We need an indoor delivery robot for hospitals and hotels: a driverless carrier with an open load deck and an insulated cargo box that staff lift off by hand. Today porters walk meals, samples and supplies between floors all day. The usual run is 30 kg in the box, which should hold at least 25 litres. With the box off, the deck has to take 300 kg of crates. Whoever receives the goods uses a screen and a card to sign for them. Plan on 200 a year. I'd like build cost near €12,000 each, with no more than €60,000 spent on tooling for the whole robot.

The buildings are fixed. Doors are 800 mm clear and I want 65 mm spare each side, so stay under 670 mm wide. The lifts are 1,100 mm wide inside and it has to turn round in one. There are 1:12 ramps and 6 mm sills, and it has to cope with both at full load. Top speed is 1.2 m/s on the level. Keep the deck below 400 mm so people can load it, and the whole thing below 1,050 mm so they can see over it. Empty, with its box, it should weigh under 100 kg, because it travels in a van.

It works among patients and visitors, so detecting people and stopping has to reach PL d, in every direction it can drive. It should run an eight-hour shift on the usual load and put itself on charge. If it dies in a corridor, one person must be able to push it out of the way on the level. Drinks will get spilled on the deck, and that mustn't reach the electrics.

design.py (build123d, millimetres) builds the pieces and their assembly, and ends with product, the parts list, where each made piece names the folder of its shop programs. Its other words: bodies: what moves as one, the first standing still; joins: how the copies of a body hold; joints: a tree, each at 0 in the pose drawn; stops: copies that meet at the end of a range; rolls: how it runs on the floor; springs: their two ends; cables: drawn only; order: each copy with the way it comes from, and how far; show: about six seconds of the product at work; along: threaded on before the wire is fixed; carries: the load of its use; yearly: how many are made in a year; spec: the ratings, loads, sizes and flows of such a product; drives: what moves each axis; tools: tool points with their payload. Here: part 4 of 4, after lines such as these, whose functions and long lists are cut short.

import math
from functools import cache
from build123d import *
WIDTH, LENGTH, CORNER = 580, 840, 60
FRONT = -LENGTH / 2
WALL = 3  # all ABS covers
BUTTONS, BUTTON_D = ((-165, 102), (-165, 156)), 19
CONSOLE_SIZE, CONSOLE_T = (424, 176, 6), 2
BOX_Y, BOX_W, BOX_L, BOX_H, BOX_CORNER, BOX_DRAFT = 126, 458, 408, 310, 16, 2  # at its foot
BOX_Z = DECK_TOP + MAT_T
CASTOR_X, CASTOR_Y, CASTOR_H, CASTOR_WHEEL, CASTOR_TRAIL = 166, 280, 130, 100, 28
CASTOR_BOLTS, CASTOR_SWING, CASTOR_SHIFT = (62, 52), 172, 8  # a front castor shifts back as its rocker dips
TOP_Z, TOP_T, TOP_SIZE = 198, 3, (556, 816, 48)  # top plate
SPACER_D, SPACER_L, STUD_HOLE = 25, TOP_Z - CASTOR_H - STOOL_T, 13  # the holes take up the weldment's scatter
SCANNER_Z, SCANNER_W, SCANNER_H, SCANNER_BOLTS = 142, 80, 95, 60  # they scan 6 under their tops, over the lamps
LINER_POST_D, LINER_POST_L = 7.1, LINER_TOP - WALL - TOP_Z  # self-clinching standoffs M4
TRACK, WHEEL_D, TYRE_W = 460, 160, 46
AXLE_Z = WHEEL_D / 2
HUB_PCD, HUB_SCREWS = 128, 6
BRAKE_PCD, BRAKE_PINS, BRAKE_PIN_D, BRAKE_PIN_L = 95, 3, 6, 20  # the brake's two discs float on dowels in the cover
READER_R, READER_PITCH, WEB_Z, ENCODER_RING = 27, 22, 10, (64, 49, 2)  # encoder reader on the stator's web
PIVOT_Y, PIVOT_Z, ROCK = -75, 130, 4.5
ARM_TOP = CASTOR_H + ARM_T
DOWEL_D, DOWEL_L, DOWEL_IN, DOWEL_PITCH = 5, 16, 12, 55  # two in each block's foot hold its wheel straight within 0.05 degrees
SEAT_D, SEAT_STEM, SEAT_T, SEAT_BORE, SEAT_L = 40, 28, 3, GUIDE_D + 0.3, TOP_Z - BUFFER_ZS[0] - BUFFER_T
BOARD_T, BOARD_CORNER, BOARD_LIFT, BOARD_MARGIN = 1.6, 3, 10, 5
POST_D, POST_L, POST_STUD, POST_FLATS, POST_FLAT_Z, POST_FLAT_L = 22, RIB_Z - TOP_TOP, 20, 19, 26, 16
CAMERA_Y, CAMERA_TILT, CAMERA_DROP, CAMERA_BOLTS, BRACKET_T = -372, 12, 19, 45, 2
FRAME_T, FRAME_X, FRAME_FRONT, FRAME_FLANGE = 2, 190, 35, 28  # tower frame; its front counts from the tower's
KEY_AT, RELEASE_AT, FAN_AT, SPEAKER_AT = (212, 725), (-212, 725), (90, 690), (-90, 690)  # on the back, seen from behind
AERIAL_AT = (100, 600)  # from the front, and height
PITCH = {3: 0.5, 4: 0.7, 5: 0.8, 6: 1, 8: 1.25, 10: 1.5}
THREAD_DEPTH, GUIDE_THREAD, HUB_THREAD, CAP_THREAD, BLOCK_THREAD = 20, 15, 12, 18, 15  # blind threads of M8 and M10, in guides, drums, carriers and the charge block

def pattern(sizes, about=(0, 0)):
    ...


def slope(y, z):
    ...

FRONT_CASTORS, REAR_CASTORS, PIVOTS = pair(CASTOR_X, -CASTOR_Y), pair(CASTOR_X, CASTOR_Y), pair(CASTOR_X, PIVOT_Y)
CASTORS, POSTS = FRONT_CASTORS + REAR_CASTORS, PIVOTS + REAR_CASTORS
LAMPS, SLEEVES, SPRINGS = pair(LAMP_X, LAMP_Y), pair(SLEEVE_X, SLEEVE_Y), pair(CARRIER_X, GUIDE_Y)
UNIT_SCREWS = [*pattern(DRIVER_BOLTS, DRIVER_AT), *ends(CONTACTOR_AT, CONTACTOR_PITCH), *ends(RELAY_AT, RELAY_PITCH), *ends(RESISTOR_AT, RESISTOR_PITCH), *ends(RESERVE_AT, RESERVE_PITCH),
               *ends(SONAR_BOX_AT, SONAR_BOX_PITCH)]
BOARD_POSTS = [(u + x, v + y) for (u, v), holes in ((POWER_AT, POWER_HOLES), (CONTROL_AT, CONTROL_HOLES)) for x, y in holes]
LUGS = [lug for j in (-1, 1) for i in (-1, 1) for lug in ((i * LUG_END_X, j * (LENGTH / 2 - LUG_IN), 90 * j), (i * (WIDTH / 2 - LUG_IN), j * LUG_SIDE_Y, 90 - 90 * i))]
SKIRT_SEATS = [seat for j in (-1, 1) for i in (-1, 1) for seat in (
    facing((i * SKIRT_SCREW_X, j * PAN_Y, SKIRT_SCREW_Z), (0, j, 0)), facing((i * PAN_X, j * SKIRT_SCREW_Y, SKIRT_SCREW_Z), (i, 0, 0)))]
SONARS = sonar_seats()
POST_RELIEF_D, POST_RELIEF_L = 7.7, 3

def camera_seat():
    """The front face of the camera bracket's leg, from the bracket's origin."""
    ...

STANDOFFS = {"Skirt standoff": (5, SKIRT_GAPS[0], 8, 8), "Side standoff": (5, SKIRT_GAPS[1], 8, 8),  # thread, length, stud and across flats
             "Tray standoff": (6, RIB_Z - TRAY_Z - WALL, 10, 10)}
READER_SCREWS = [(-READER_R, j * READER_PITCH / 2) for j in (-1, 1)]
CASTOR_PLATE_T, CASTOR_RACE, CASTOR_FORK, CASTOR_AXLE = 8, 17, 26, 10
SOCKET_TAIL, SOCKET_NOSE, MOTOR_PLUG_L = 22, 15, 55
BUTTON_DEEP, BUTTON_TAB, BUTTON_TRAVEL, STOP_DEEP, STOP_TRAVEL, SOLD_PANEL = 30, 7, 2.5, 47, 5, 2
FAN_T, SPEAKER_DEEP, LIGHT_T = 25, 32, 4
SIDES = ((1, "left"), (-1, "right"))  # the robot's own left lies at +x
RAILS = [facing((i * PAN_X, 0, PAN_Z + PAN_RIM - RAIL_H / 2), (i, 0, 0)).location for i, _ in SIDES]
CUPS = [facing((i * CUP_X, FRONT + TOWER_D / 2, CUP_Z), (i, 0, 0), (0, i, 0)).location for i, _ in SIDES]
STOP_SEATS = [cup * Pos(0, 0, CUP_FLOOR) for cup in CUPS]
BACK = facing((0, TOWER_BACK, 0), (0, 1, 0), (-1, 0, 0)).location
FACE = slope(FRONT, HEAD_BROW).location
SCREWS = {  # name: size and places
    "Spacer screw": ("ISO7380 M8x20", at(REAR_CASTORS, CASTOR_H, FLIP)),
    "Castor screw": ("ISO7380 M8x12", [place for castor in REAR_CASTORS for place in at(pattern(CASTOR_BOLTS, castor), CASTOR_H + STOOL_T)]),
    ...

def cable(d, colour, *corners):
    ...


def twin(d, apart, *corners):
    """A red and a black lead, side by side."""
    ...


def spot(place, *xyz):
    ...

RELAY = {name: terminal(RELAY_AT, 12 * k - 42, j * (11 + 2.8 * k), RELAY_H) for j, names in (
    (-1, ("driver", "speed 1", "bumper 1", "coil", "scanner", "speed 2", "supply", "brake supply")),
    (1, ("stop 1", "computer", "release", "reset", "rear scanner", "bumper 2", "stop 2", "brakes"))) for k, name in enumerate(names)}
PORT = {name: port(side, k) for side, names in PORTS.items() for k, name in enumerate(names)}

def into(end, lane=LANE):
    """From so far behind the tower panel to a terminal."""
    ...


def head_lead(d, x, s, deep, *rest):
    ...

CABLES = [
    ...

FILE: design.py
    *(head_lead(3, *button, BUTTON_DEEP + BUTTON_TAB - WALL - CONSOLE_T, *rest) for button, rest in zip(BUTTONS, ([(0, -285, 745), *into(PORT["button"], 90)], into(RELAY["reset"], 140)))),
    *(lead for start, x, end in (([spot(BACK, FAN_AT[0], FAN_AT[1] - 40, -WALL - 12)], -140, PORT["fan"]),
                                 ([spot(BACK, *SPEAKER_AT, -WALL - SPEAKER_DEEP - out) for out in (0, 8)], 125, PORT["speaker"]))
      for lead in twin(1.4, (1.5, 1.5, 0), *start, (start[-1].X, start[-1].Y, 520), (x, start[-1].Y, 520), (x, start[-1].Y, end[-1].Z), *into(end))),
    *(cable(2, "black", *((i * (WIDTH / 2 - WALL - 1.2), FRONT + AERIAL_AT[0], AERIAL_AT[1] + up) for up in (50, 62)), (i * 240, FRONT + AERIAL_AT[0], 690), (i * 165, FRONT + AERIAL_AT[0], 690),
            *into(PORT[f"aerial {k}"], 50)) for k, (i, _) in enumerate(SIDES, 1)),
]


# ---- The product

def named(piece, *numbers):
    return [f"{piece}-{n}" for n in numbers]


def span(piece, first, last=None):
    return named(piece, *range(first, last + 1)) if last else named(piece, *range(1, first + 1))


def share(piece, k, each):
    """The copies of a piece that go to the k-th of several like groups."""
    return span(piece, k * each + 1, (k + 1) * each)


def every(screw):
    return span(screw, len(SCREWS[screw][1]))


def rounded(vector):
    return [round(v, 4) for v in vector]


def put(what, way=None, travel=60):
    what = [what] if isinstance(what, str) else what
    return {"put": what, "from": rounded(way), "travel": travel} if way else {"put": what}


def group(name, steps, way, travel):
    return [{"group": name, "steps": steps}, put(f"@{name}", way, travel)]


def joined(firsts, seconds, how):
    """One to one, or all to a single copy."""
    return [[a, b, how] for a, b in zip(firsts, [seconds] * len(firsts) if isinstance(seconds, str) else seconds)]


def made(name, material, finish, **more):
    return name, {"folder": name.lower().replace(" ", "_"), "material": material, "finish": finish, **more}


def bought(name, what, material=None, finish=None, grams=None, **more):
    return name, {"bought": what, **({"material": material, "finish": finish, "grams": grams} if material else {}), **more}


def thread(male, d, start, end, places=((0, 0),), pitch=None):
    return [{"male": male, "d": d, "pitch": pitch or PITCH[d], "from": [*place, start], "to": [*place, end]} for place in places]


def standoff(name, grams):
    d, length, stud, flats = STANDOFFS[name]
    return bought(name, f"male-female hexagon standoff M{d} x {length:g} + {stud}, {flats} across flats, brass", "brass", "brass", grams,
                  threads=thread(True, d, -1.5 * PITCH[d], -stud) + thread(False, d, length, length - 2 * d))


ABOVE, BELOW, AHEAD, BEHIND = (0, 0, 1), (0, 0, -1), (0, -1, 0), (0, 1, 0)
NORMAL = slope(0, 0).z_dir
STEEL, BLACK, WHITE = "mild steel S235", "black paint", "white plastic"
MOTOR = "outer-rotor frameless torque motor 120 x 60, 27 slots, 30 poles, 48 V 250 W, 16 N m rated, 40 N m peak at 15 A, Hall sensors"
BRAKE = "spring-applied twin-disc hub brake 24 N m, 24 V 20 W, bore 25, 103 x 31"
CASTOR = "twin-wheel swivel castor, tapped top plate 82 x 72, 100 polyurethane, ball races, 250 kg"
MOTOR_SOCKET = "sealed hybrid panel socket M22, 3 x 20 A and 16 x 2 A, keyed, IP67"
RELEASE_SWITCH = "key switch 22 mm, 2 positions, 1 NO and 1 NC, 24 V 3 A"
STOP_BUTTON = "emergency stop button 22 mm, 40 mm head, twist release, 2 NC"
KEY_SWITCH = "key switch 22 mm, 2 positions, 1 NO, 24 V 3 A"
PUSH_BUTTON = "panel push button 19 mm, momentary, flush, 5 A, lit 12 to 24 V"  # one is lit by the computer, the other by the safety relay
FAN = "axial fan 80 x 80 x 25, 12 V 2 W, 64 m3/h"
SONAR = "ultrasonic probe 12 mm, 40 kHz, with plug and push-in rubber sleeve for a 14 mm hole"
FOAM = "two-part polyurethane resin that is poured and rises to a closed-cell foam of 40 kg/m3"

PIECES = dict([
    *(made(name, STEEL, BLACK) for name in ("Base pan", "Castor stool", "Stiffener", "Side rail")),
    made("Skirt", "steel DC01", BLACK),
    *(made(name, "aluminium 5052-H32", BLACK) for name in ("Battery tray", "Deck plate", "Deck rib")),
    *(made(name, "aluminium 5052-H32", "grey paint") for name in ("Left upright", "Right upright", "Tower panel", "Stop bracket")),
    *(made(name, "galvanised steel DX51D", "zinc steel") for name in ("Battery strap", "Camera bracket")),
    *(made(name, "aluminium 5052-H32", "aluminium") for name in ("Top plate", "Console plate", "Plug bracket", "Scanner cradle")),
    *(made(name, "aluminium 6061-T6", "aluminium") for name in ("Wheel carrier", "Axle cap", "Rocker arm", "Guide post")),
    made("Pivot block", "aluminium 6061-T6", "aluminium", threads=thread(False, 10, TOP_Z - PIVOT_Z, TOP_Z - PIVOT_Z - THREAD_DEPTH)),
    *(made(name, "aluminium 6061-T6", "black anodised aluminium") for name in ("Wheel drum", "Wheel cover")),
    made("Spacer", "aluminium 6061-T6", "aluminium", threads=thread(False, 8, 0, THREAD_DEPTH) + thread(False, 10, SPACER_L, SPACER_L - THREAD_DEPTH)),
    made("Deck post", "free-cutting steel 11SMnPb30", "blackened steel", threads=thread(True, 10, -POST_RELIEF_L, -POST_STUD) + thread(False, 8, POST_L, POST_L - THREAD_DEPTH)),
    made("Axle", "alloy steel 42CrMo4", "steel"),
    made("Pivot pin", "alloy steel 42CrMo4", "blackened steel"),
    made("Spring", "spring steel", "steel"),
    *(made(name, "acetal (POM)", "black plastic") for name in ("Spring seat", "Harness sleeve", "Stop cup")),
    made("Charge block", "phenolic laminate", "black plastic"),
    made("Deck dam", "rubber EPDM", "black rubber"),
    made("Buffer", "rubber NR", "black rubber"),
    made("Deck mat", "rubber EPDM", "#b8b8b8 rubber"),
    *(made(name, "foam", "black foam") for name in ("Battery pad", "End pad")),
    made("Electrode", "copper", "black nickel"),
    made("Power board", "FR4", "green"),
    made("Controller board", "FR4", "green"),
    *(made(name, "ABS", WHITE) for name in ("Front shell", "Rear shell", "Shell lug", "Deck cover", "Tower shell", "Rear panel", "Seam lap", "Shell boss")),
    made("Gap liner", "ABS", "#4a4644 plastic"),
    made("Deck tray", "ABS", "#1e1e1e plastic"),
    made("Head shell", "ABS", "#161718 plastic"),
    *(made(name, "acrylic", "#101012 plastic") for name in ("Fascia", "Screen bezel")),
    made("Camera window", "PC", "#1c1a1e plastic"),
    *(made(name, "acrylic", "#30e0f5 plastic") for name in ("Head diffuser", "Side diffuser")),
    made("Corner lamp", "acrylic", "#ff2a1e plastic"),
    *(made(name, "HDPE", "#d2500f plastic") for name in ("Cargo box", "Box lid")),
    *(made(name, STEEL, BLACK) for name in ("Skirt rib", "Foot bar")),

    *(bought(name, size) for name, (size, _) in SCREWS.items() if name != "Skirt screw"),
    bought("Skirt screw", SCREWS["Skirt screw"][0], finish="blackened steel"),
    *(bought(name, "CLINCH M4") for name in ("Cradle nut", "Bracket nut", "Computer nut", "Unit nut", "Panel nut")),
    *(bought(name, "CLINCH M5") for name in ("Skirt nut", "Battery nut", "Deck nut")),
    bought("Frame nut", "CLINCH M6"), bought("Tray nut", "CLINCH M6"), bought("Console stud", "STUD M4x10"), bought("Boss insert", "INSERT M4x8"), bought("Lug insert", "INSERT M4x8"),
    *(bought(name, "ISO10511 M3") for name in ("Electrode nut", "Speaker nut")),
    *(bought(name, "ISO10511 M4") for name in ("Console nut", "Fan nut", "Plug nut")),
    bought("Board standoff", f"STANDOFF M3x{FRAME_T + BOARD_LIFT}"), bought("Liner standoff", f"STANDOFF M4x{LINER_POST_L}"),
    standoff("Skirt standoff", 13.9), standoff("Side standoff", 6.8), standoff("Tray standoff", 43.8),
    bought("Post washer", "ISO7089 M8"), bought("Electrode wave washer", "DIN137 M3"), bought("Brake pin", f"ISO2338 {BRAKE_PIN_D}x{BRAKE_PIN_L}"),
    bought("Pivot dowel", f"ISO2338 {DOWEL_D}x{DOWEL_L}"),
    bought("Electrode washer", "large or penny washer ISO7093 M3, 9 x 0.8, brass", "brass", "brass", 0.38),
    bought("Electrode sleeve", "round spacer M3 x 20, bore 3.2, outside 6, tinned brass", "brass", "tin", 3.4),
    *(bought(name, "heavy washer DIN 7349 M4, 12 x 1.6, zinc steel", "mild steel", "zinc steel", 1.24) for name in ("Boss washer", "Shell washer")),
    bought("Pin washer", "shaft end washer M8, 28 x 5, hardened", "steel C45", "blackened steel", 22),
    bought("Pin shim", "shim ring 20 x 28 x 1, steel, DIN 988", "steel strip, cold rolled", "steel", 2.37),
    bought("Pin circlip", "shaft circlip DIN 471 20 x 1.2, groove 19 x 1.3", "spring steel", "blackened spring steel", 1.31),
    bought("Bearing inner ring", "BEARING 6005"), bought("Bearing outer ring", "BEARING 6005"),  # 2RS, clearance C3
    bought("Cover ring", "ORING 116x2"),
    bought("Shaft seal", "shaft seal 25 x 35 x 5, NBR", "rubber NBR", "black rubber", 5),
    bought("Key", "parallel key DIN6885 A 8 x 7 x 20, steel C45", "steel C45", "bright steel", 8.04),
    bought("Bush", "flanged composite bush 20 x 23 x 21.5, flange 30", "mild steel strip with sintered bronze and PTFE lining", "tin-plated steel", 19.62),
    bought("Grommet", "push-in rubber grommet for a 12 mm hole, 12 x 8, 3 mm panel", "rubber", "black rubber", 0.8),
    bought("Tray washer", "large or penny washer M6, 25 x 1.5, zinc steel", "mild steel", "zinc steel", 5.4),
    bought("Deck washer", "large or penny washer ISO7093 M5, 15 x 1, zinc steel", "mild steel", "zinc steel", 1.21),
    bought("Box foam", FOAM, "polyurethane foam resin", "#e8dca8 foam", 780), bought("Lid foam", FOAM, "polyurethane foam resin", "#e8dca8 foam", 175),
    bought("Fill plug", "hole plug 20 mm, flat head 24, panel 0.8 to 3.2", "pa66", "black plastic", 1.29),
    bought("Bumper edge", "safety edge 14 x 29, EPDM, 8k2, 1340 long", "rubber EPDM", "black rubber", 380),
    bought("Stator", MOTOR, "laminated silicon steel", "steel", 2000, threads=thread(False, 3, WEB_Z, WEB_Z - 5, READER_SCREWS)),
    bought("Windings", MOTOR, "copper", "copper", 620), bought("Hall board", MOTOR, "FR4", "green", 5),
    bought("Magnet ring", MOTOR, "steel ring with neodymium magnets", "nickel", 940),
    bought("Brake body", BRAKE, "steel", "zinc steel", 900),
    bought("Brake disc", BRAKE, "aluminium disc with linings", "black linings", 45),
    bought("Encoder reader", "two-channel magnetic safety encoder read head, PL d, 4096 counts a turn, 5 V", "pa6", "black plastic", 4),
    bought("Encoder ring", "axial magnetic encoder ring 64 x 49, 64 poles", "steel with a magnetised face", "blackened steel", 16),
    bought("Tyre", "solid polyurethane tyre 160 x 46, bore 136, for bonding", "polyurethane rubber", "#2c2c2c rubber", 290),
    bought("Castor plate", CASTOR, "steel", "zinc steel", 420, threads=thread(False, 8, 0, -CASTOR_PLATE_T, pattern(CASTOR_BOLTS))),
    bought("Castor fork", CASTOR, "steel", "zinc steel", 340), bought("Castor wheel", CASTOR, "polyurethane rubber", "#505050 rubber", 400),
    bought("Battery", "LiFePO4 battery pack 48 V 30 Ah, 30 cells 33 x 140 of 15 Ah, 60 A peak, with protection board, thermistor, fuse and gauge on CAN", "cells in a V0 case", "#1f6fd0 plastic", 10500),
    bought("Battery plug", "floating drawer connector, 2 x 60 A and 6 x 2 A, sealed when mated", "pa6", "black plastic", 45),
    bought("Motor socket", MOTOR_SOCKET, "pa6", "black plastic", 25, threads=thread(True, 22, 0, -13, pitch=1.5) + thread(True, 22, 3, SOCKET_NOSE, pitch=1.5)),
    bought("Motor socket nut", MOTOR_SOCKET, "pa6", "grey plastic", 4, threads=thread(False, 22, -8, -2, pitch=1.5)),
    bought("Motor plug", "sealed hybrid cable plug M22, 3 x 20 A and 16 x 2 A, keyed, IP67", "pa6", "black plastic", 35, threads=thread(False, 22, 5, SOCKET_NOSE, pitch=1.5)),
    bought("Motor driver", "dual brushless servo driver 48 V, 2 x 6 A rated, 2 x 15 A peak, CAN, with safe torque off, inrush limiter and brake chopper", "aluminium", "black anodised aluminium", 450),
    bought("Brake resistor", "aluminium-housed braking resistor 4.7 ohm, for pulses of 1000 J", "aluminium", "gold anodised aluminium", 110),
    bought("Reserve battery", "lithium-ion buffer battery 24 V 2.5 Ah, with charger, protection board, thermistor and fuse", "cells in a V0 case", "#1f6fd0 plastic", 400),
    bought("Contactor", "DC contactor 50 A with feedback contact, coil 24 V 3 W", "pa6", "black plastic", 130),
    bought("Safety relay", "configurable safety controller, PL e, with inputs for stop buttons, safety edges, two scanners and two encoders, safe speed and direction monitoring, "
           "outputs for field switching, relay contacts and Ethernet, with screw lugs, 24 V 6 W", "pa6", "yellow plastic", 450),
    bought("Laser scanner", "safety laser scanner 80 x 80 x 95, PL d, 32 field sets to 3 m switched by safe inputs, two safe outputs, Ethernet, 24 V 6 W", "pc", "black plastic", 700,
           threads=thread(False, 4, 0, 8, pattern((SCANNER_BOLTS, SCANNER_BOLTS)))),
    bought("Ultrasonic sensor", SONAR, "aluminium and potting", "#2a2a2c plastic", 4), bought("Sensor sleeve", SONAR, "silicone rubber", "#a0a0a0 rubber", 0.6),
    bought("Ultrasonic controller", "ultrasonic controller for ten probes, RS485, with screw lugs, 24 V 1.5 W", "ABS", "black plastic", 50),
    bought("Depth camera", "stereo depth camera 90 x 25 x 25, USB 5 V 3 W", "aluminium", "aluminium", 72, threads=thread(False, 3, 0, 5, [(i * CAMERA_BOLTS / 2, 0) for i in (-1, 1)])),
    bought("Computer", "fanless computer with Wi-Fi, 4G, CAN and inertial unit, 12 V 18 W", "aluminium", "dark grey anodised aluminium", 1250),
    bought("Aerial", "adhesive aerial 100 x 20, Wi-Fi and 4G", "FR4", "black plastic", 6),
    bought("Touchscreen", "touchscreen module 10.1 inch, 12 V 5 W", "glass and steel", "#1c2fa8 plastic", 420),
    bought("Face camera", "camera module, USB 5 V 1 W", "ABS", "#303034 plastic", 8),
    bought("Card reader", "RFID reader module 13.56 MHz, USB 5 V 0.5 W", "FR4", "green", 15),
    bought("Push button", PUSH_BUTTON, "stainless steel 304", "#5fe0b0 plastic", 21.6, threads=thread(True, BUTTON_D, 0, -16, pitch=1)),
    bought("Button cap", PUSH_BUTTON, "stainless steel 304", "stainless steel", 3.6),
    bought("Button nut", PUSH_BUTTON, "nickel brass", "nickel", 4.2, threads=thread(False, BUTTON_D, -2, -5, pitch=1)),
    bought("Stop button", STOP_BUTTON, "pa6", "yellow plastic", 14, threads=thread(True, 22, -13, -0.5, pitch=1.5)),
    bought("Stop button head", STOP_BUTTON, "pa6", "red plastic", 14), bought("Stop button contacts", STOP_BUTTON, "pa6", "grey plastic", 28),
    bought("Stop button nut", STOP_BUTTON, "pa6", "grey plastic", 4, threads=thread(False, 22, -8, -2, pitch=1.5)),
    bought("Key switch", KEY_SWITCH, "zinc", "chrome", 60, threads=thread(True, 22, 0, -13, pitch=1.5)),
    bought("Key switch nut", KEY_SWITCH, "pa6", "grey plastic", 4, threads=thread(False, 22, -8, -2, pitch=1.5)),
    bought("Release switch", RELEASE_SWITCH, "zinc", "chrome", 65, threads=thread(True, 22, 0, -13, pitch=1.5)),
    bought("Release switch nut", RELEASE_SWITCH, "pa6", "grey plastic", 4, threads=thread(False, 22, -8, -2, pitch=1.5)),
    bought("Fan frame", FAN, "pbt, glass-filled", "black plastic", 44), bought("Fan rotor", FAN, "pbt, glass-filled", "dark grey plastic", 30),
    bought("Speaker", "rear-mounted voice loudspeaker, 52 square, 8 ohm 5 W", "zinc steel", "blackened steel", 105),
    bought("Head light", "LED strip in an aluminium profile, cyan, 290 long, 24 V 3 W", "aluminium", "aluminium", 25),
    bought("Side light", "LED strip in an aluminium profile, cyan, 429 long, 24 V 4 W", "aluminium", "aluminium", 37),
    bought("Lamp LED", "red LED 5 mm, 2 V 20 mA, on a push-in holder for an 8 mm grommet, with leads", "pa6", "red", 1.5),
])

BODIES, JOINTS, JOINS, DRIVE_STEPS = {"frame": ["Base pan-1"]}, [], [], []
for k, (i, side) in enumerate(SIDES):
    one = lambda *pieces: [f"{piece}-{k + 1}" for piece in pieces]
    axle, drum, cover, carrier, block = one("Axle", "Wheel drum", "Wheel cover", "Wheel carrier", "Pivot block")
    inners, outers, keys, discs, bushes = (share(piece, k, 2) for piece in ("Bearing inner ring", "Bearing outer ring", "Key", "Brake disc", "Bush"))
    dowels, outward, inward = share("Brake pin", k, BRAKE_PINS), (i, 0, 0), (-i, 0, 0)
    BODIES[f"{side} carrier"] = [carrier, axle, *inners, *keys, *one("Axle cap", "Stator", "Windings", "Hall board", "Encoder reader", "Brake body"),
                                 *one("Rocker arm", "Castor plate", "Pivot pin", "Pin washer", "Pin screw", "Pin shim", "Pin circlip"),
                                 *share("Cap screw", k, 4), *share("Reader screw", k, 2), *share("Arm screw", k, 3), *share("Front castor screw", k, 4)]
    BODIES[f"{side} wheel"] = [drum, cover, *one("Magnet ring", "Encoder ring", "Cover ring", "Shaft seal", "Tyre"), *outers, *discs, *dowels, *share("Hub screw", k, HUB_SCREWS)]
    # On a level floor wheel and castor hold their rocker at 0; it turns as they follow a sill, or the foot or crest of a ramp (1:12 asks 3.9 degrees).
    JOINTS += [{"name": f"{side} suspension", "type": "hinge", "on": "frame", "moves": f"{side} carrier", "at": [*PIVOTS[k], PIVOT_Z], "axis": [1, 0, 0], "range": [-ROCK, ROCK]},
               {"name": f"{side} wheel", "type": "hinge", "on": f"{side} carrier", "moves": f"{side} wheel", "at": [i * TRACK / 2, 0, AXLE_Z], "axis": [1, 0, 0]}]
    JOINS += [*joined(inners + one("Stator"), axle, "press"), *joined(outers, [drum, cover], "press"), *joined(bushes + share("Pivot dowel", k, 2), block, "press"),
              *joined(one("Magnet ring", "Encoder ring", "Tyre"), drum, "glue"), *joined(one("Shaft seal") + dowels, cover, "press"), [*one("Pin circlip", "Pivot pin"), "snap"]]
    # Drum and cover go over the bearings warmed to 100 degrees; the magnet ring rides on shims round the stator until it is bonded in the drum.
    hub = group(f"{side} drive", [
        put(axle), put(keys[1], ABOVE, 15), put(one("Stator", "Windings", "Hall board", "Magnet ring"), inward, 170),
        put(one("Encoder reader"), outward, 30), put(share("Reader screw", k, 2), outward, 30), put([inners[0], outers[0]], outward, 20),
        put(keys[0], ABOVE, 15), put(one("Brake body") + discs, inward, 100), put([inners[1], outers[1]], inward, 70),
        *group(f"{side} drum", [put(drum), put(one("Encoder ring"), inward, 90)], outward, 100),
        *group(f"{side} cover", [put(cover), put(dowels, outward, 45), put(one("Cover ring"), outward, 10), put(one("Shaft seal"), inward, 10)], inward, 100),
        put(share("Hub screw", k, HUB_SCREWS), inward, 50), put(one("Tyre"), inward, 180)], BELOW, 170)
    DRIVE_STEPS += group(f"{side} rocker", [
        put(carrier), put(one("Pivot pin"), outward, 40), put(one("Pin washer"), inward, 10), put(one("Pin screw"), inward, 30),
        *group(f"{side} pivot", [put(block), put(bushes[0], inward, 25), put(bushes[1], outward, 25), put(share("Pivot dowel", k, 2), BELOW, 15)], outward, 90),
        put(one("Pin shim"), outward, 10), put(one("Pin circlip"), outward, 10), put(one("Rocker arm"), ABOVE, 30), put(share("Arm screw", k, 3), ABOVE, 40),
        put(one("Castor plate", "Castor fork", "Castor wheel"), BELOW, 40), put(share("Front castor screw", k, 4), ABOVE, 30),
        *hub, put(one("Axle cap"), BELOW, 30), put(share("Cap screw", k, 4), BELOW, 40)], ABOVE, 210)
for k, ((x, y), on) in enumerate(zip(CASTORS, ("left carrier", "right carrier", "frame", "frame")), 1):
    BODIES |= {f"castor fork {k}": [f"Castor fork-{k}"], f"castor wheel {k}": [f"Castor wheel-{k}"]}
    JOINTS += [{"name": f"swivel {k}", "type": "hinge", "on": on, "moves": f"castor fork {k}", "at": [x, y, CASTOR_H - CASTOR_RACE], "axis": ABOVE},
               {"name": f"castor {k}", "type": "hinge", "on": f"castor fork {k}", "moves": f"castor wheel {k}", "at": [x, y + CASTOR_TRAIL, CASTOR_WHEEL / 2], "axis": [1, 0, 0]}]

for name, copy, place, travel in (*((f"button {k}", f"Button cap-{k}", FACE * Pos(*button), BUTTON_TRAVEL) for k, button in enumerate(BUTTONS, 1)),
                                  *((f"stop button {k}", f"Stop button head-{k}", seat, STOP_TRAVEL) for k, seat in enumerate(STOP_SEATS, 1))):
    BODIES[name] = [copy]
    JOINTS.append({"name": name, "type": "slide", "on": "frame", "moves": name, "at": rounded(place.position), "axis": rounded(-Plane(place).z_dir), "range": [0, travel]})
BODIES |= {"box": ["Cargo box-1", "Box foam-1", "Fill plug-1"], "lid": ["Box lid-1", "Lid foam-1", "Fill plug-2"]}
JOINTS += [{"name": "box", "type": "slide", "on": "frame", "moves": "box", "at": [0, BOX_Y, BOX_Z], "axis": ABOVE, "range": [0, 250], "loose": True},
           {"name": "lid", "type": "slide", "on": "box", "moves": "lid", "at": [0, BOX_Y, BOX_Z + BOX_H], "axis": ABOVE, "range": [0, 150], "loose": True}]

JOINS += [
    *joined(span("Castor stool", 2) + span("Stiffener", 2) + span("Side rail", 2), "Base pan-1", "weld"),  # MAG fillets, in a jig
    *joined(span("Skirt rib", 2), span("Skirt", 2), "weld"),  # MAG stitches
    *joined(span("Deck rib", 2), "Deck plate-1", "weld"), *joined(span("Stop bracket", 2), ["Left upright-1", "Right upright-1"], "weld"),  # MIG stitches
    *joined(["Left upright-1", "Right upright-1"], "Tower panel-1", "weld"),  # MIG stitches
    *joined(span("Buffer", 4), span("Guide post", 2) * 2, "press"),
    *joined(span("Battery pad", 2), span("Battery strap", 2), "glue"), ["End pad-1", "Battery tray-1", "glue"],
    *joined(span("Skirt nut", 8) + span("Battery nut", 2), "Base pan-1", "press"), *joined(span("Cradle nut", 8) + span("Liner standoff", 6), "Top plate-1", "press"),
    *joined(span("Frame nut", 4) + span("Deck nut", 4) + span("Bracket nut", 2), "Deck plate-1", "press"),
    *joined(span("Computer nut", 4) + span("Unit nut", len(UNIT_SCREWS)) + span("Board standoff", len(BOARD_POSTS)), "Tower panel-1", "press"),
    *joined(span("Panel nut", 3), "Left upright-1", "press"), *joined(span("Panel nut", 4, 6), "Right upright-1", "press"),
    *joined(span("Tray nut", 4), named("Deck rib", 2, 2, 1, 1), "press"),
    *joined(span("Console stud", 8), "Console plate-1", "press"), *joined(span("Boss insert", 4) + span("Lug insert", 8), span("Shell boss", 4) + span("Shell lug", 8), "press"),
    *joined(span("Grommet", 2), "Top plate-1", "snap"), *joined(span("Sensor sleeve", len(SONARS)), "Deck tray-1", "snap"),
    *joined(span("Corner lamp", 2), "Gap liner-1", "glue"), *joined(span("Lamp LED", 2), span("Grommet", 2), "press"),
    *joined(span("Fill plug", 2), ["Cargo box-1", "Box lid-1"], "snap"),
    *joined(["Deck mat-1", "Deck dam-1"], "Deck cover-1", "glue"),
    *joined(["Camera window-1", *span("Shell boss", 4), *span("Seam lap", 2), *span("Aerial", 2)], "Tower shell-1", "glue"),
    *joined(["Console plate-1", "Head diffuser-1"], "Head shell-1", "glue"), *joined(["Fascia-1", "Screen bezel-1", "Face camera-1"], "Console plate-1", "glue"),  # acrylic foam tape
    ["Card reader-1", "Fascia-1", "glue"], ["Head light-1", "Head diffuser-1", "glue"],
    *joined(span("Bumper edge", 2), span("Skirt", 2), "glue"),
    *joined(span("Shell lug", 4), "Front shell-1", "glue"), *joined(span("Shell lug", 5, 8) + span("Side diffuser", 2), "Rear shell-1", "glue"),
    *joined(span("Side light", 2), span("Side diffuser", 2), "glue"),
]


def along_axis(piece, places, travel, way=1):
    """Each copy comes along its own z."""
    return [put(f"{piece}-{k}", Plane(place).z_dir * way, travel) for k, place in enumerate(places, 1)]


def lugs(first):
    """A shell's four lugs, each with its insert, are bonded in a jig."""
    return [step for k, (_, _, turn) in enumerate(LUGS[first:first + 4], first + 1)
            for step in group(f"lug {k}", [put(f"Shell lug-{k}"), put(f"Lug insert-{k}", BELOW, 12)], Vector(-1, 0, 0).rotate(Axis.Z, turn), 60)]


def bumper(k, way):
    """Skirt and bumper join their shell on the bench, and come off the robot with it."""
    return [*group(f"bumper {k}", [put(f"Skirt-{k}"), put(f"Skirt rib-{k}", ABOVE, 30), put(f"Bumper edge-{k}", way, 430)], BELOW, 40),
            put(share("Shell washer", k - 1, 4), BELOW, 40), put(share("Shell screw", k - 1, 4), BELOW, 50)]


def foamed(name, shell, foam, plug):
    return group(f"foamed {name}", [put(shell), {"put": [foam], "in_place": "poured"}, put(plug, BELOW, 20)], ABOVE, 30)


SKIRT_NUTS = along_axis("Skirt nut", [seat.location for seat in SKIRT_SEATS], 10, -1)  # those at the ends go in before the stools shut the press out

ORDER = [
    put("Base pan-1"), *SKIRT_NUTS[::2], put(span("Stiffener", 2), ABOVE), put(span("Castor stool", 2), ABOVE, 90), *along_axis("Side rail", RAILS, 20),
    *SKIRT_NUTS[1::2], put(span("Battery nut", 2), AHEAD, 10), put(span("Spacer", 2), ABOVE, 20), put(every("Spacer screw"), BELOW, 120),
    *(put([f"Castor {piece}-{k}" for piece in ("plate", "fork", "wheel")], BELOW, 120) for k in (3, 4)), put(every("Castor screw"), ABOVE, 90),
    put("Plug bracket-1", ABOVE), put(every("Plug bracket screw"), ABOVE, 90), put("Battery plug-1", BEHIND, 30), put(every("Plug screw"), BEHIND, 30), put(span("Plug nut", 2), AHEAD, 15),
    put(span("Motor socket", 2), BEHIND, 30), put(span("Motor socket nut", 2), AHEAD, 30),
    put(span("Guide post", 4), ABOVE), put(span("Guide screw", 4), BELOW, 30), put(span("Buffer", 3, 4), ABOVE, 90),
    *DRIVE_STEPS, put(every("Pivot screw"), BELOW, 30), put(span("Motor plug", 2), BEHIND, 15),
    put(span("Buffer", 2), ABOVE), put(span("Spring", 2), ABOVE), put(span("Spring seat", 2), ABOVE),
    *group("top plate", [
        put("Top plate-1"), put(span("Liner standoff", 6), BELOW, 20), put(span("Cradle nut", 8) + span("Grommet", 2) + span("Harness sleeve", 2), ABOVE, 15),
        *(step for k, (way, travel) in enumerate(((BELOW, 60), (BEHIND, 120)), 1) for step in group(
            f"scanner {k}", [put(f"Scanner cradle-{k}"), put(f"Laser scanner-{k}", ABOVE, 70), put(share("Scanner screw", k - 1, 4), BELOW, 15)], way, travel)),
        put(every("Cradle screw"), BELOW, 70),
        *group("charge contacts", [
            put("Charge block-1"), put(span("Electrode sleeve", 4), BEHIND, 25), put(span("Electrode", 2), AHEAD, 10), put(every("Electrode screw"), AHEAD, 35),
            *(put(span(f"Electrode {piece}", 4), BEHIND, 15) for piece in ("washer", "wave washer", "nut"))], BELOW, 20),
        put(every("Block screw"), ABOVE, 25)], ABOVE, 180),
    put(span("Guide screw", 5, 8), ABOVE),  # while clamps hold the top plate down against the springs' 280 N
    *group("liner", [put("Gap liner-1"), put(span("Corner lamp", 2), ABOVE, 10)], ABOVE, 60), put(every("Liner screw"), ABOVE, 40),
    put(span("Deck post", 4), ABOVE, 70),
    *group("deck", [
        put("Deck plate-1"), put(span("Frame nut", 4) + span("Deck nut", 4) + span("Bracket nut", 2), BELOW, 45),
        *(step for k in (1, 2) for step in group(f"rib {k}", [put(f"Deck rib-{k}"), put(share("Tray nut", 2 - k, 2), ABOVE, 45)], BELOW, 40)),
        *group("camera", [put("Camera bracket-1"), put("Depth camera-1", camera_seat().z_dir, 15), put(every("Camera screw"), -camera_seat().z_dir, 45)], ABOVE, 45),
        put(every("Bracket screw"), ABOVE, 15), put(span("Tray standoff", 4), BELOW, 20),
        put("Deck tray-1", BELOW, 40), put(span("Tray washer", 4), BELOW, 10), put(every("Tray screw"), BELOW, 20)], ABOVE, 80),
    put(span("Post washer", 4), ABOVE, 50), put(every("Post screw"), ABOVE, 70), put("Deck cover-1", ABOVE, 90),
    put(["Deck mat-1", "Deck dam-1"], ABOVE, 10), put(span("Deck washer", 4), ABOVE, 10), put(every("Deck screw"), ABOVE, 30),
    *group("tower frame", [
        put("Tower panel-1"), put(span("Computer nut", 4) + span("Unit nut", len(UNIT_SCREWS)) + span("Board standoff", len(BOARD_POSTS)), AHEAD, 20),
        put(["Left upright-1", "Right upright-1"], BEHIND, 20), put(span("Panel nut", 6), AHEAD, 10), *along_axis("Stop bracket", CUPS, 20),
        put([f"{unit}-1" for unit in ("Computer", "Motor driver", "Contactor", "Safety relay", "Brake resistor", "Reserve battery", "Ultrasonic controller",
                                      "Power board", "Controller board")], BEHIND, 80),
        put(every("Computer screw") + every("Unit screw") + every("Board screw"), BEHIND, 110)], ABOVE, 30),
    put(span("Foot bar", 2), ABOVE, 20), put(every("Frame screw"), ABOVE, 20),
    *group("tower shell", [
        put("Tower shell-1"), put("Camera window-1", BEHIND, 170),
        *(step for k in range(1, 5) for step in group(f"boss {k}", [put(f"Shell boss-{k}"), put(f"Boss insert-{k}", BEHIND, 12)], BEHIND, 170)),
        *(put([f"Seam lap-{k}", f"Aerial-{k}"], (-i, 0, 0), 20) for k, (i, _) in enumerate(SIDES, 1))], AHEAD, 200),
    put(span("Boss washer", 4), BEHIND, 20), put(every("Boss screw"), BEHIND, 20),
    *group("head", [
        put("Head shell-1"),
        *group("console", [put("Console plate-1"), put(span("Console stud", 8), NORMAL, 15)], BELOW, 280),
        put(["Fascia-1", "Screen bezel-1"], NORMAL, 15), put(["Touchscreen-1", "Face camera-1", "Card reader-1"], -NORMAL, 20), put(span("Console nut", 5, 8), -NORMAL, 20),
        *(put([f"Push button-{k}", f"Button cap-{k}"], NORMAL, 45) for k in (1, 2)), put(span("Button nut", 2), -NORMAL, 40),
        *group("light bar", [put("Head diffuser-1"), put("Head light-1", BEHIND, 10)], BEHIND, 240)], NORMAL, 300),
    put(span("Console nut", 4), -NORMAL, 420),
    *along_axis("Stop cup", CUPS, 40), *(put([f"Stop button-{k}", f"Stop button head-{k}"], (i, 0, 0)) for k, (i, _) in enumerate(SIDES, 1)),
    *({"put": [f"Stop button {piece}-{k}"], "path": [[-i * 120, 0, 0], [0, 0, -100], [0, 200, 0]]} for piece in ("nut", "contacts") for k, (i, _) in enumerate(SIDES, 1)),
    *group("rear panel", [
        put("Rear panel-1"), put(["Key switch-1", "Release switch-1"], BEHIND), put(["Key switch nut-1", "Release switch nut-1"], AHEAD, 80),
        put(["Fan frame-1", "Fan rotor-1"], AHEAD, 80), put("Speaker-1", AHEAD, 80), put(every("Fan screw") + every("Speaker screw"), BEHIND, 45),
        put(span("Fan nut", 4) + span("Speaker nut", 4), AHEAD, 80)], BEHIND, 90),
    put(every("Panel screw"), BEHIND, 20),
    *group("battery", [
        put("Battery tray-1"), put("End pad-1", BEHIND, 10), put("Battery-1", ABOVE, 70),
        *(step for k in (1, 2) for step in group(f"strap {k}", [put(f"Battery strap-{k}"), put(f"Battery pad-{k}", BELOW, 120)], ABOVE, 140)),
        *along_axis("Strap screw", SCREWS["Strap screw"][1], 10)], BEHIND, 400),
    put(every("Battery screw"), BEHIND, 30), put(span("Lamp LED", 2), BELOW, 30),
    *along_axis("Skirt standoff", [seat.location for seat in SKIRT_SEATS[::2]], 50), *along_axis("Side standoff", [seat.location for seat in SKIRT_SEATS[1::2]], 50),
    *group("front cover", [put("Front shell-1"), *lugs(0), *bumper(1, AHEAD)], AHEAD, 430),
    *group("rear cover", [
        put("Rear shell-1"), *(step for k, (i, _) in enumerate(SIDES, 1) for step in (put(f"Side diffuser-{k}", (-i, 0, 0), 20), put(f"Side light-{k}", (-i, 0, 0), 20))),
        *lugs(4), *bumper(2, BEHIND)], BEHIND, 600),
    *along_axis("Skirt screw", SCREWS["Skirt screw"][1], 30),
    *(put([f"Ultrasonic sensor-{k}", f"Sensor sleeve-{k}"], Plane(seat).z_dir, 25) for k, seat in enumerate(SONARS, 1)),
    *foamed("box", "Cargo box-1", "Box foam-1", "Fill plug-1"), *foamed("lid", "Box lid-1", "Lid foam-1", "Fill plug-2"),
]

product = {
    "name": "Indoor delivery robot with cargo box",
    "yearly": 200,
    "pieces": PIECES,
    "bodies": BODIES,
    "joins": JOINS,
    "joints": JOINTS,
    "stops": [{"joint": f"{side} suspension", "at": end, "between": [f"Rocker arm-{k}", f"Buffer-{k + first}"]}
              for k, (_, side) in enumerate(SIDES, 1) for end, first in ((-ROCK, 0), (ROCK, 2))],
    "springs": [{"copy": f"Spring-{k + 1}", "from": ["frame", [x, y, TOP_Z - SEAT_T]], "to": [f"{SIDES[k][1]} carrier", [x, y, ARM_TOP]]} for k, (x, y) in enumerate(SPRINGS)],
    "drives": [{"joint": f"{side} wheel", "by": [f"Stator-{k}", f"Magnet ring-{k}"], "rated": 16, "peak": 40, "speed": 860, "brake": True} for k, (_, side) in enumerate(SIDES, 1)],
    "rolls": {"along": AHEAD, "wheels": [[f"{side} wheel", f"Tyre-{k}"] for k, (_, side) in enumerate(SIDES, 1)] + [[f"castor {k}", f"Castor wheel-{k}"] for k in range(1, 5)]},
    "tools": [{"on": "Deck mat-1", "at": [0, BOX_Y, BOX_Z], "payload_kg": 300}],
    # The load goes through the mat and the deck cover, which lies flat on the deck plate, then down ribs and posts to the rear castors and the rockers' pivots;
    # the drive wheels carry 35% of the loaded robot. A crate lies on the mat alone: the screw heads end 2 below it.
    "carries": [{"on": ["Deck mat-1"], "newtons": 2940}],
    "cables": CABLES,
    "order": ORDER,
    "show": [
        {"move": {"button 1": BUTTON_TRAVEL}, "seconds": 0.2},
        {"move": {"button 1": 0}, "light": True, "seconds": 0.3},
        {"move": {"roll": 700}, "seconds": 2},
        {"move": {"lid": 110}, "seconds": 0.7},
        {"move": {"lid": 0}, "seconds": 0.5},
        {"move": {"box": 200}, "seconds": 1},
        {"move": {"box": 0}, "seconds": 0.8},
        {"move": {"roll": 0, **{f"swivel {k}": 180 for k in range(1, 5)}}, "seconds": 2},
    ],
    # Electrics and held brakes take 88 W, and driving with the box's usual 30 kg 32 W more; hauling 300 kg without a pause takes 215 W, for 6.7 hours.
    "spec": {"grams": 87000, "size": [600, 860, 914], "volts": 48, "watts": 120, "run_hours": 12},
}
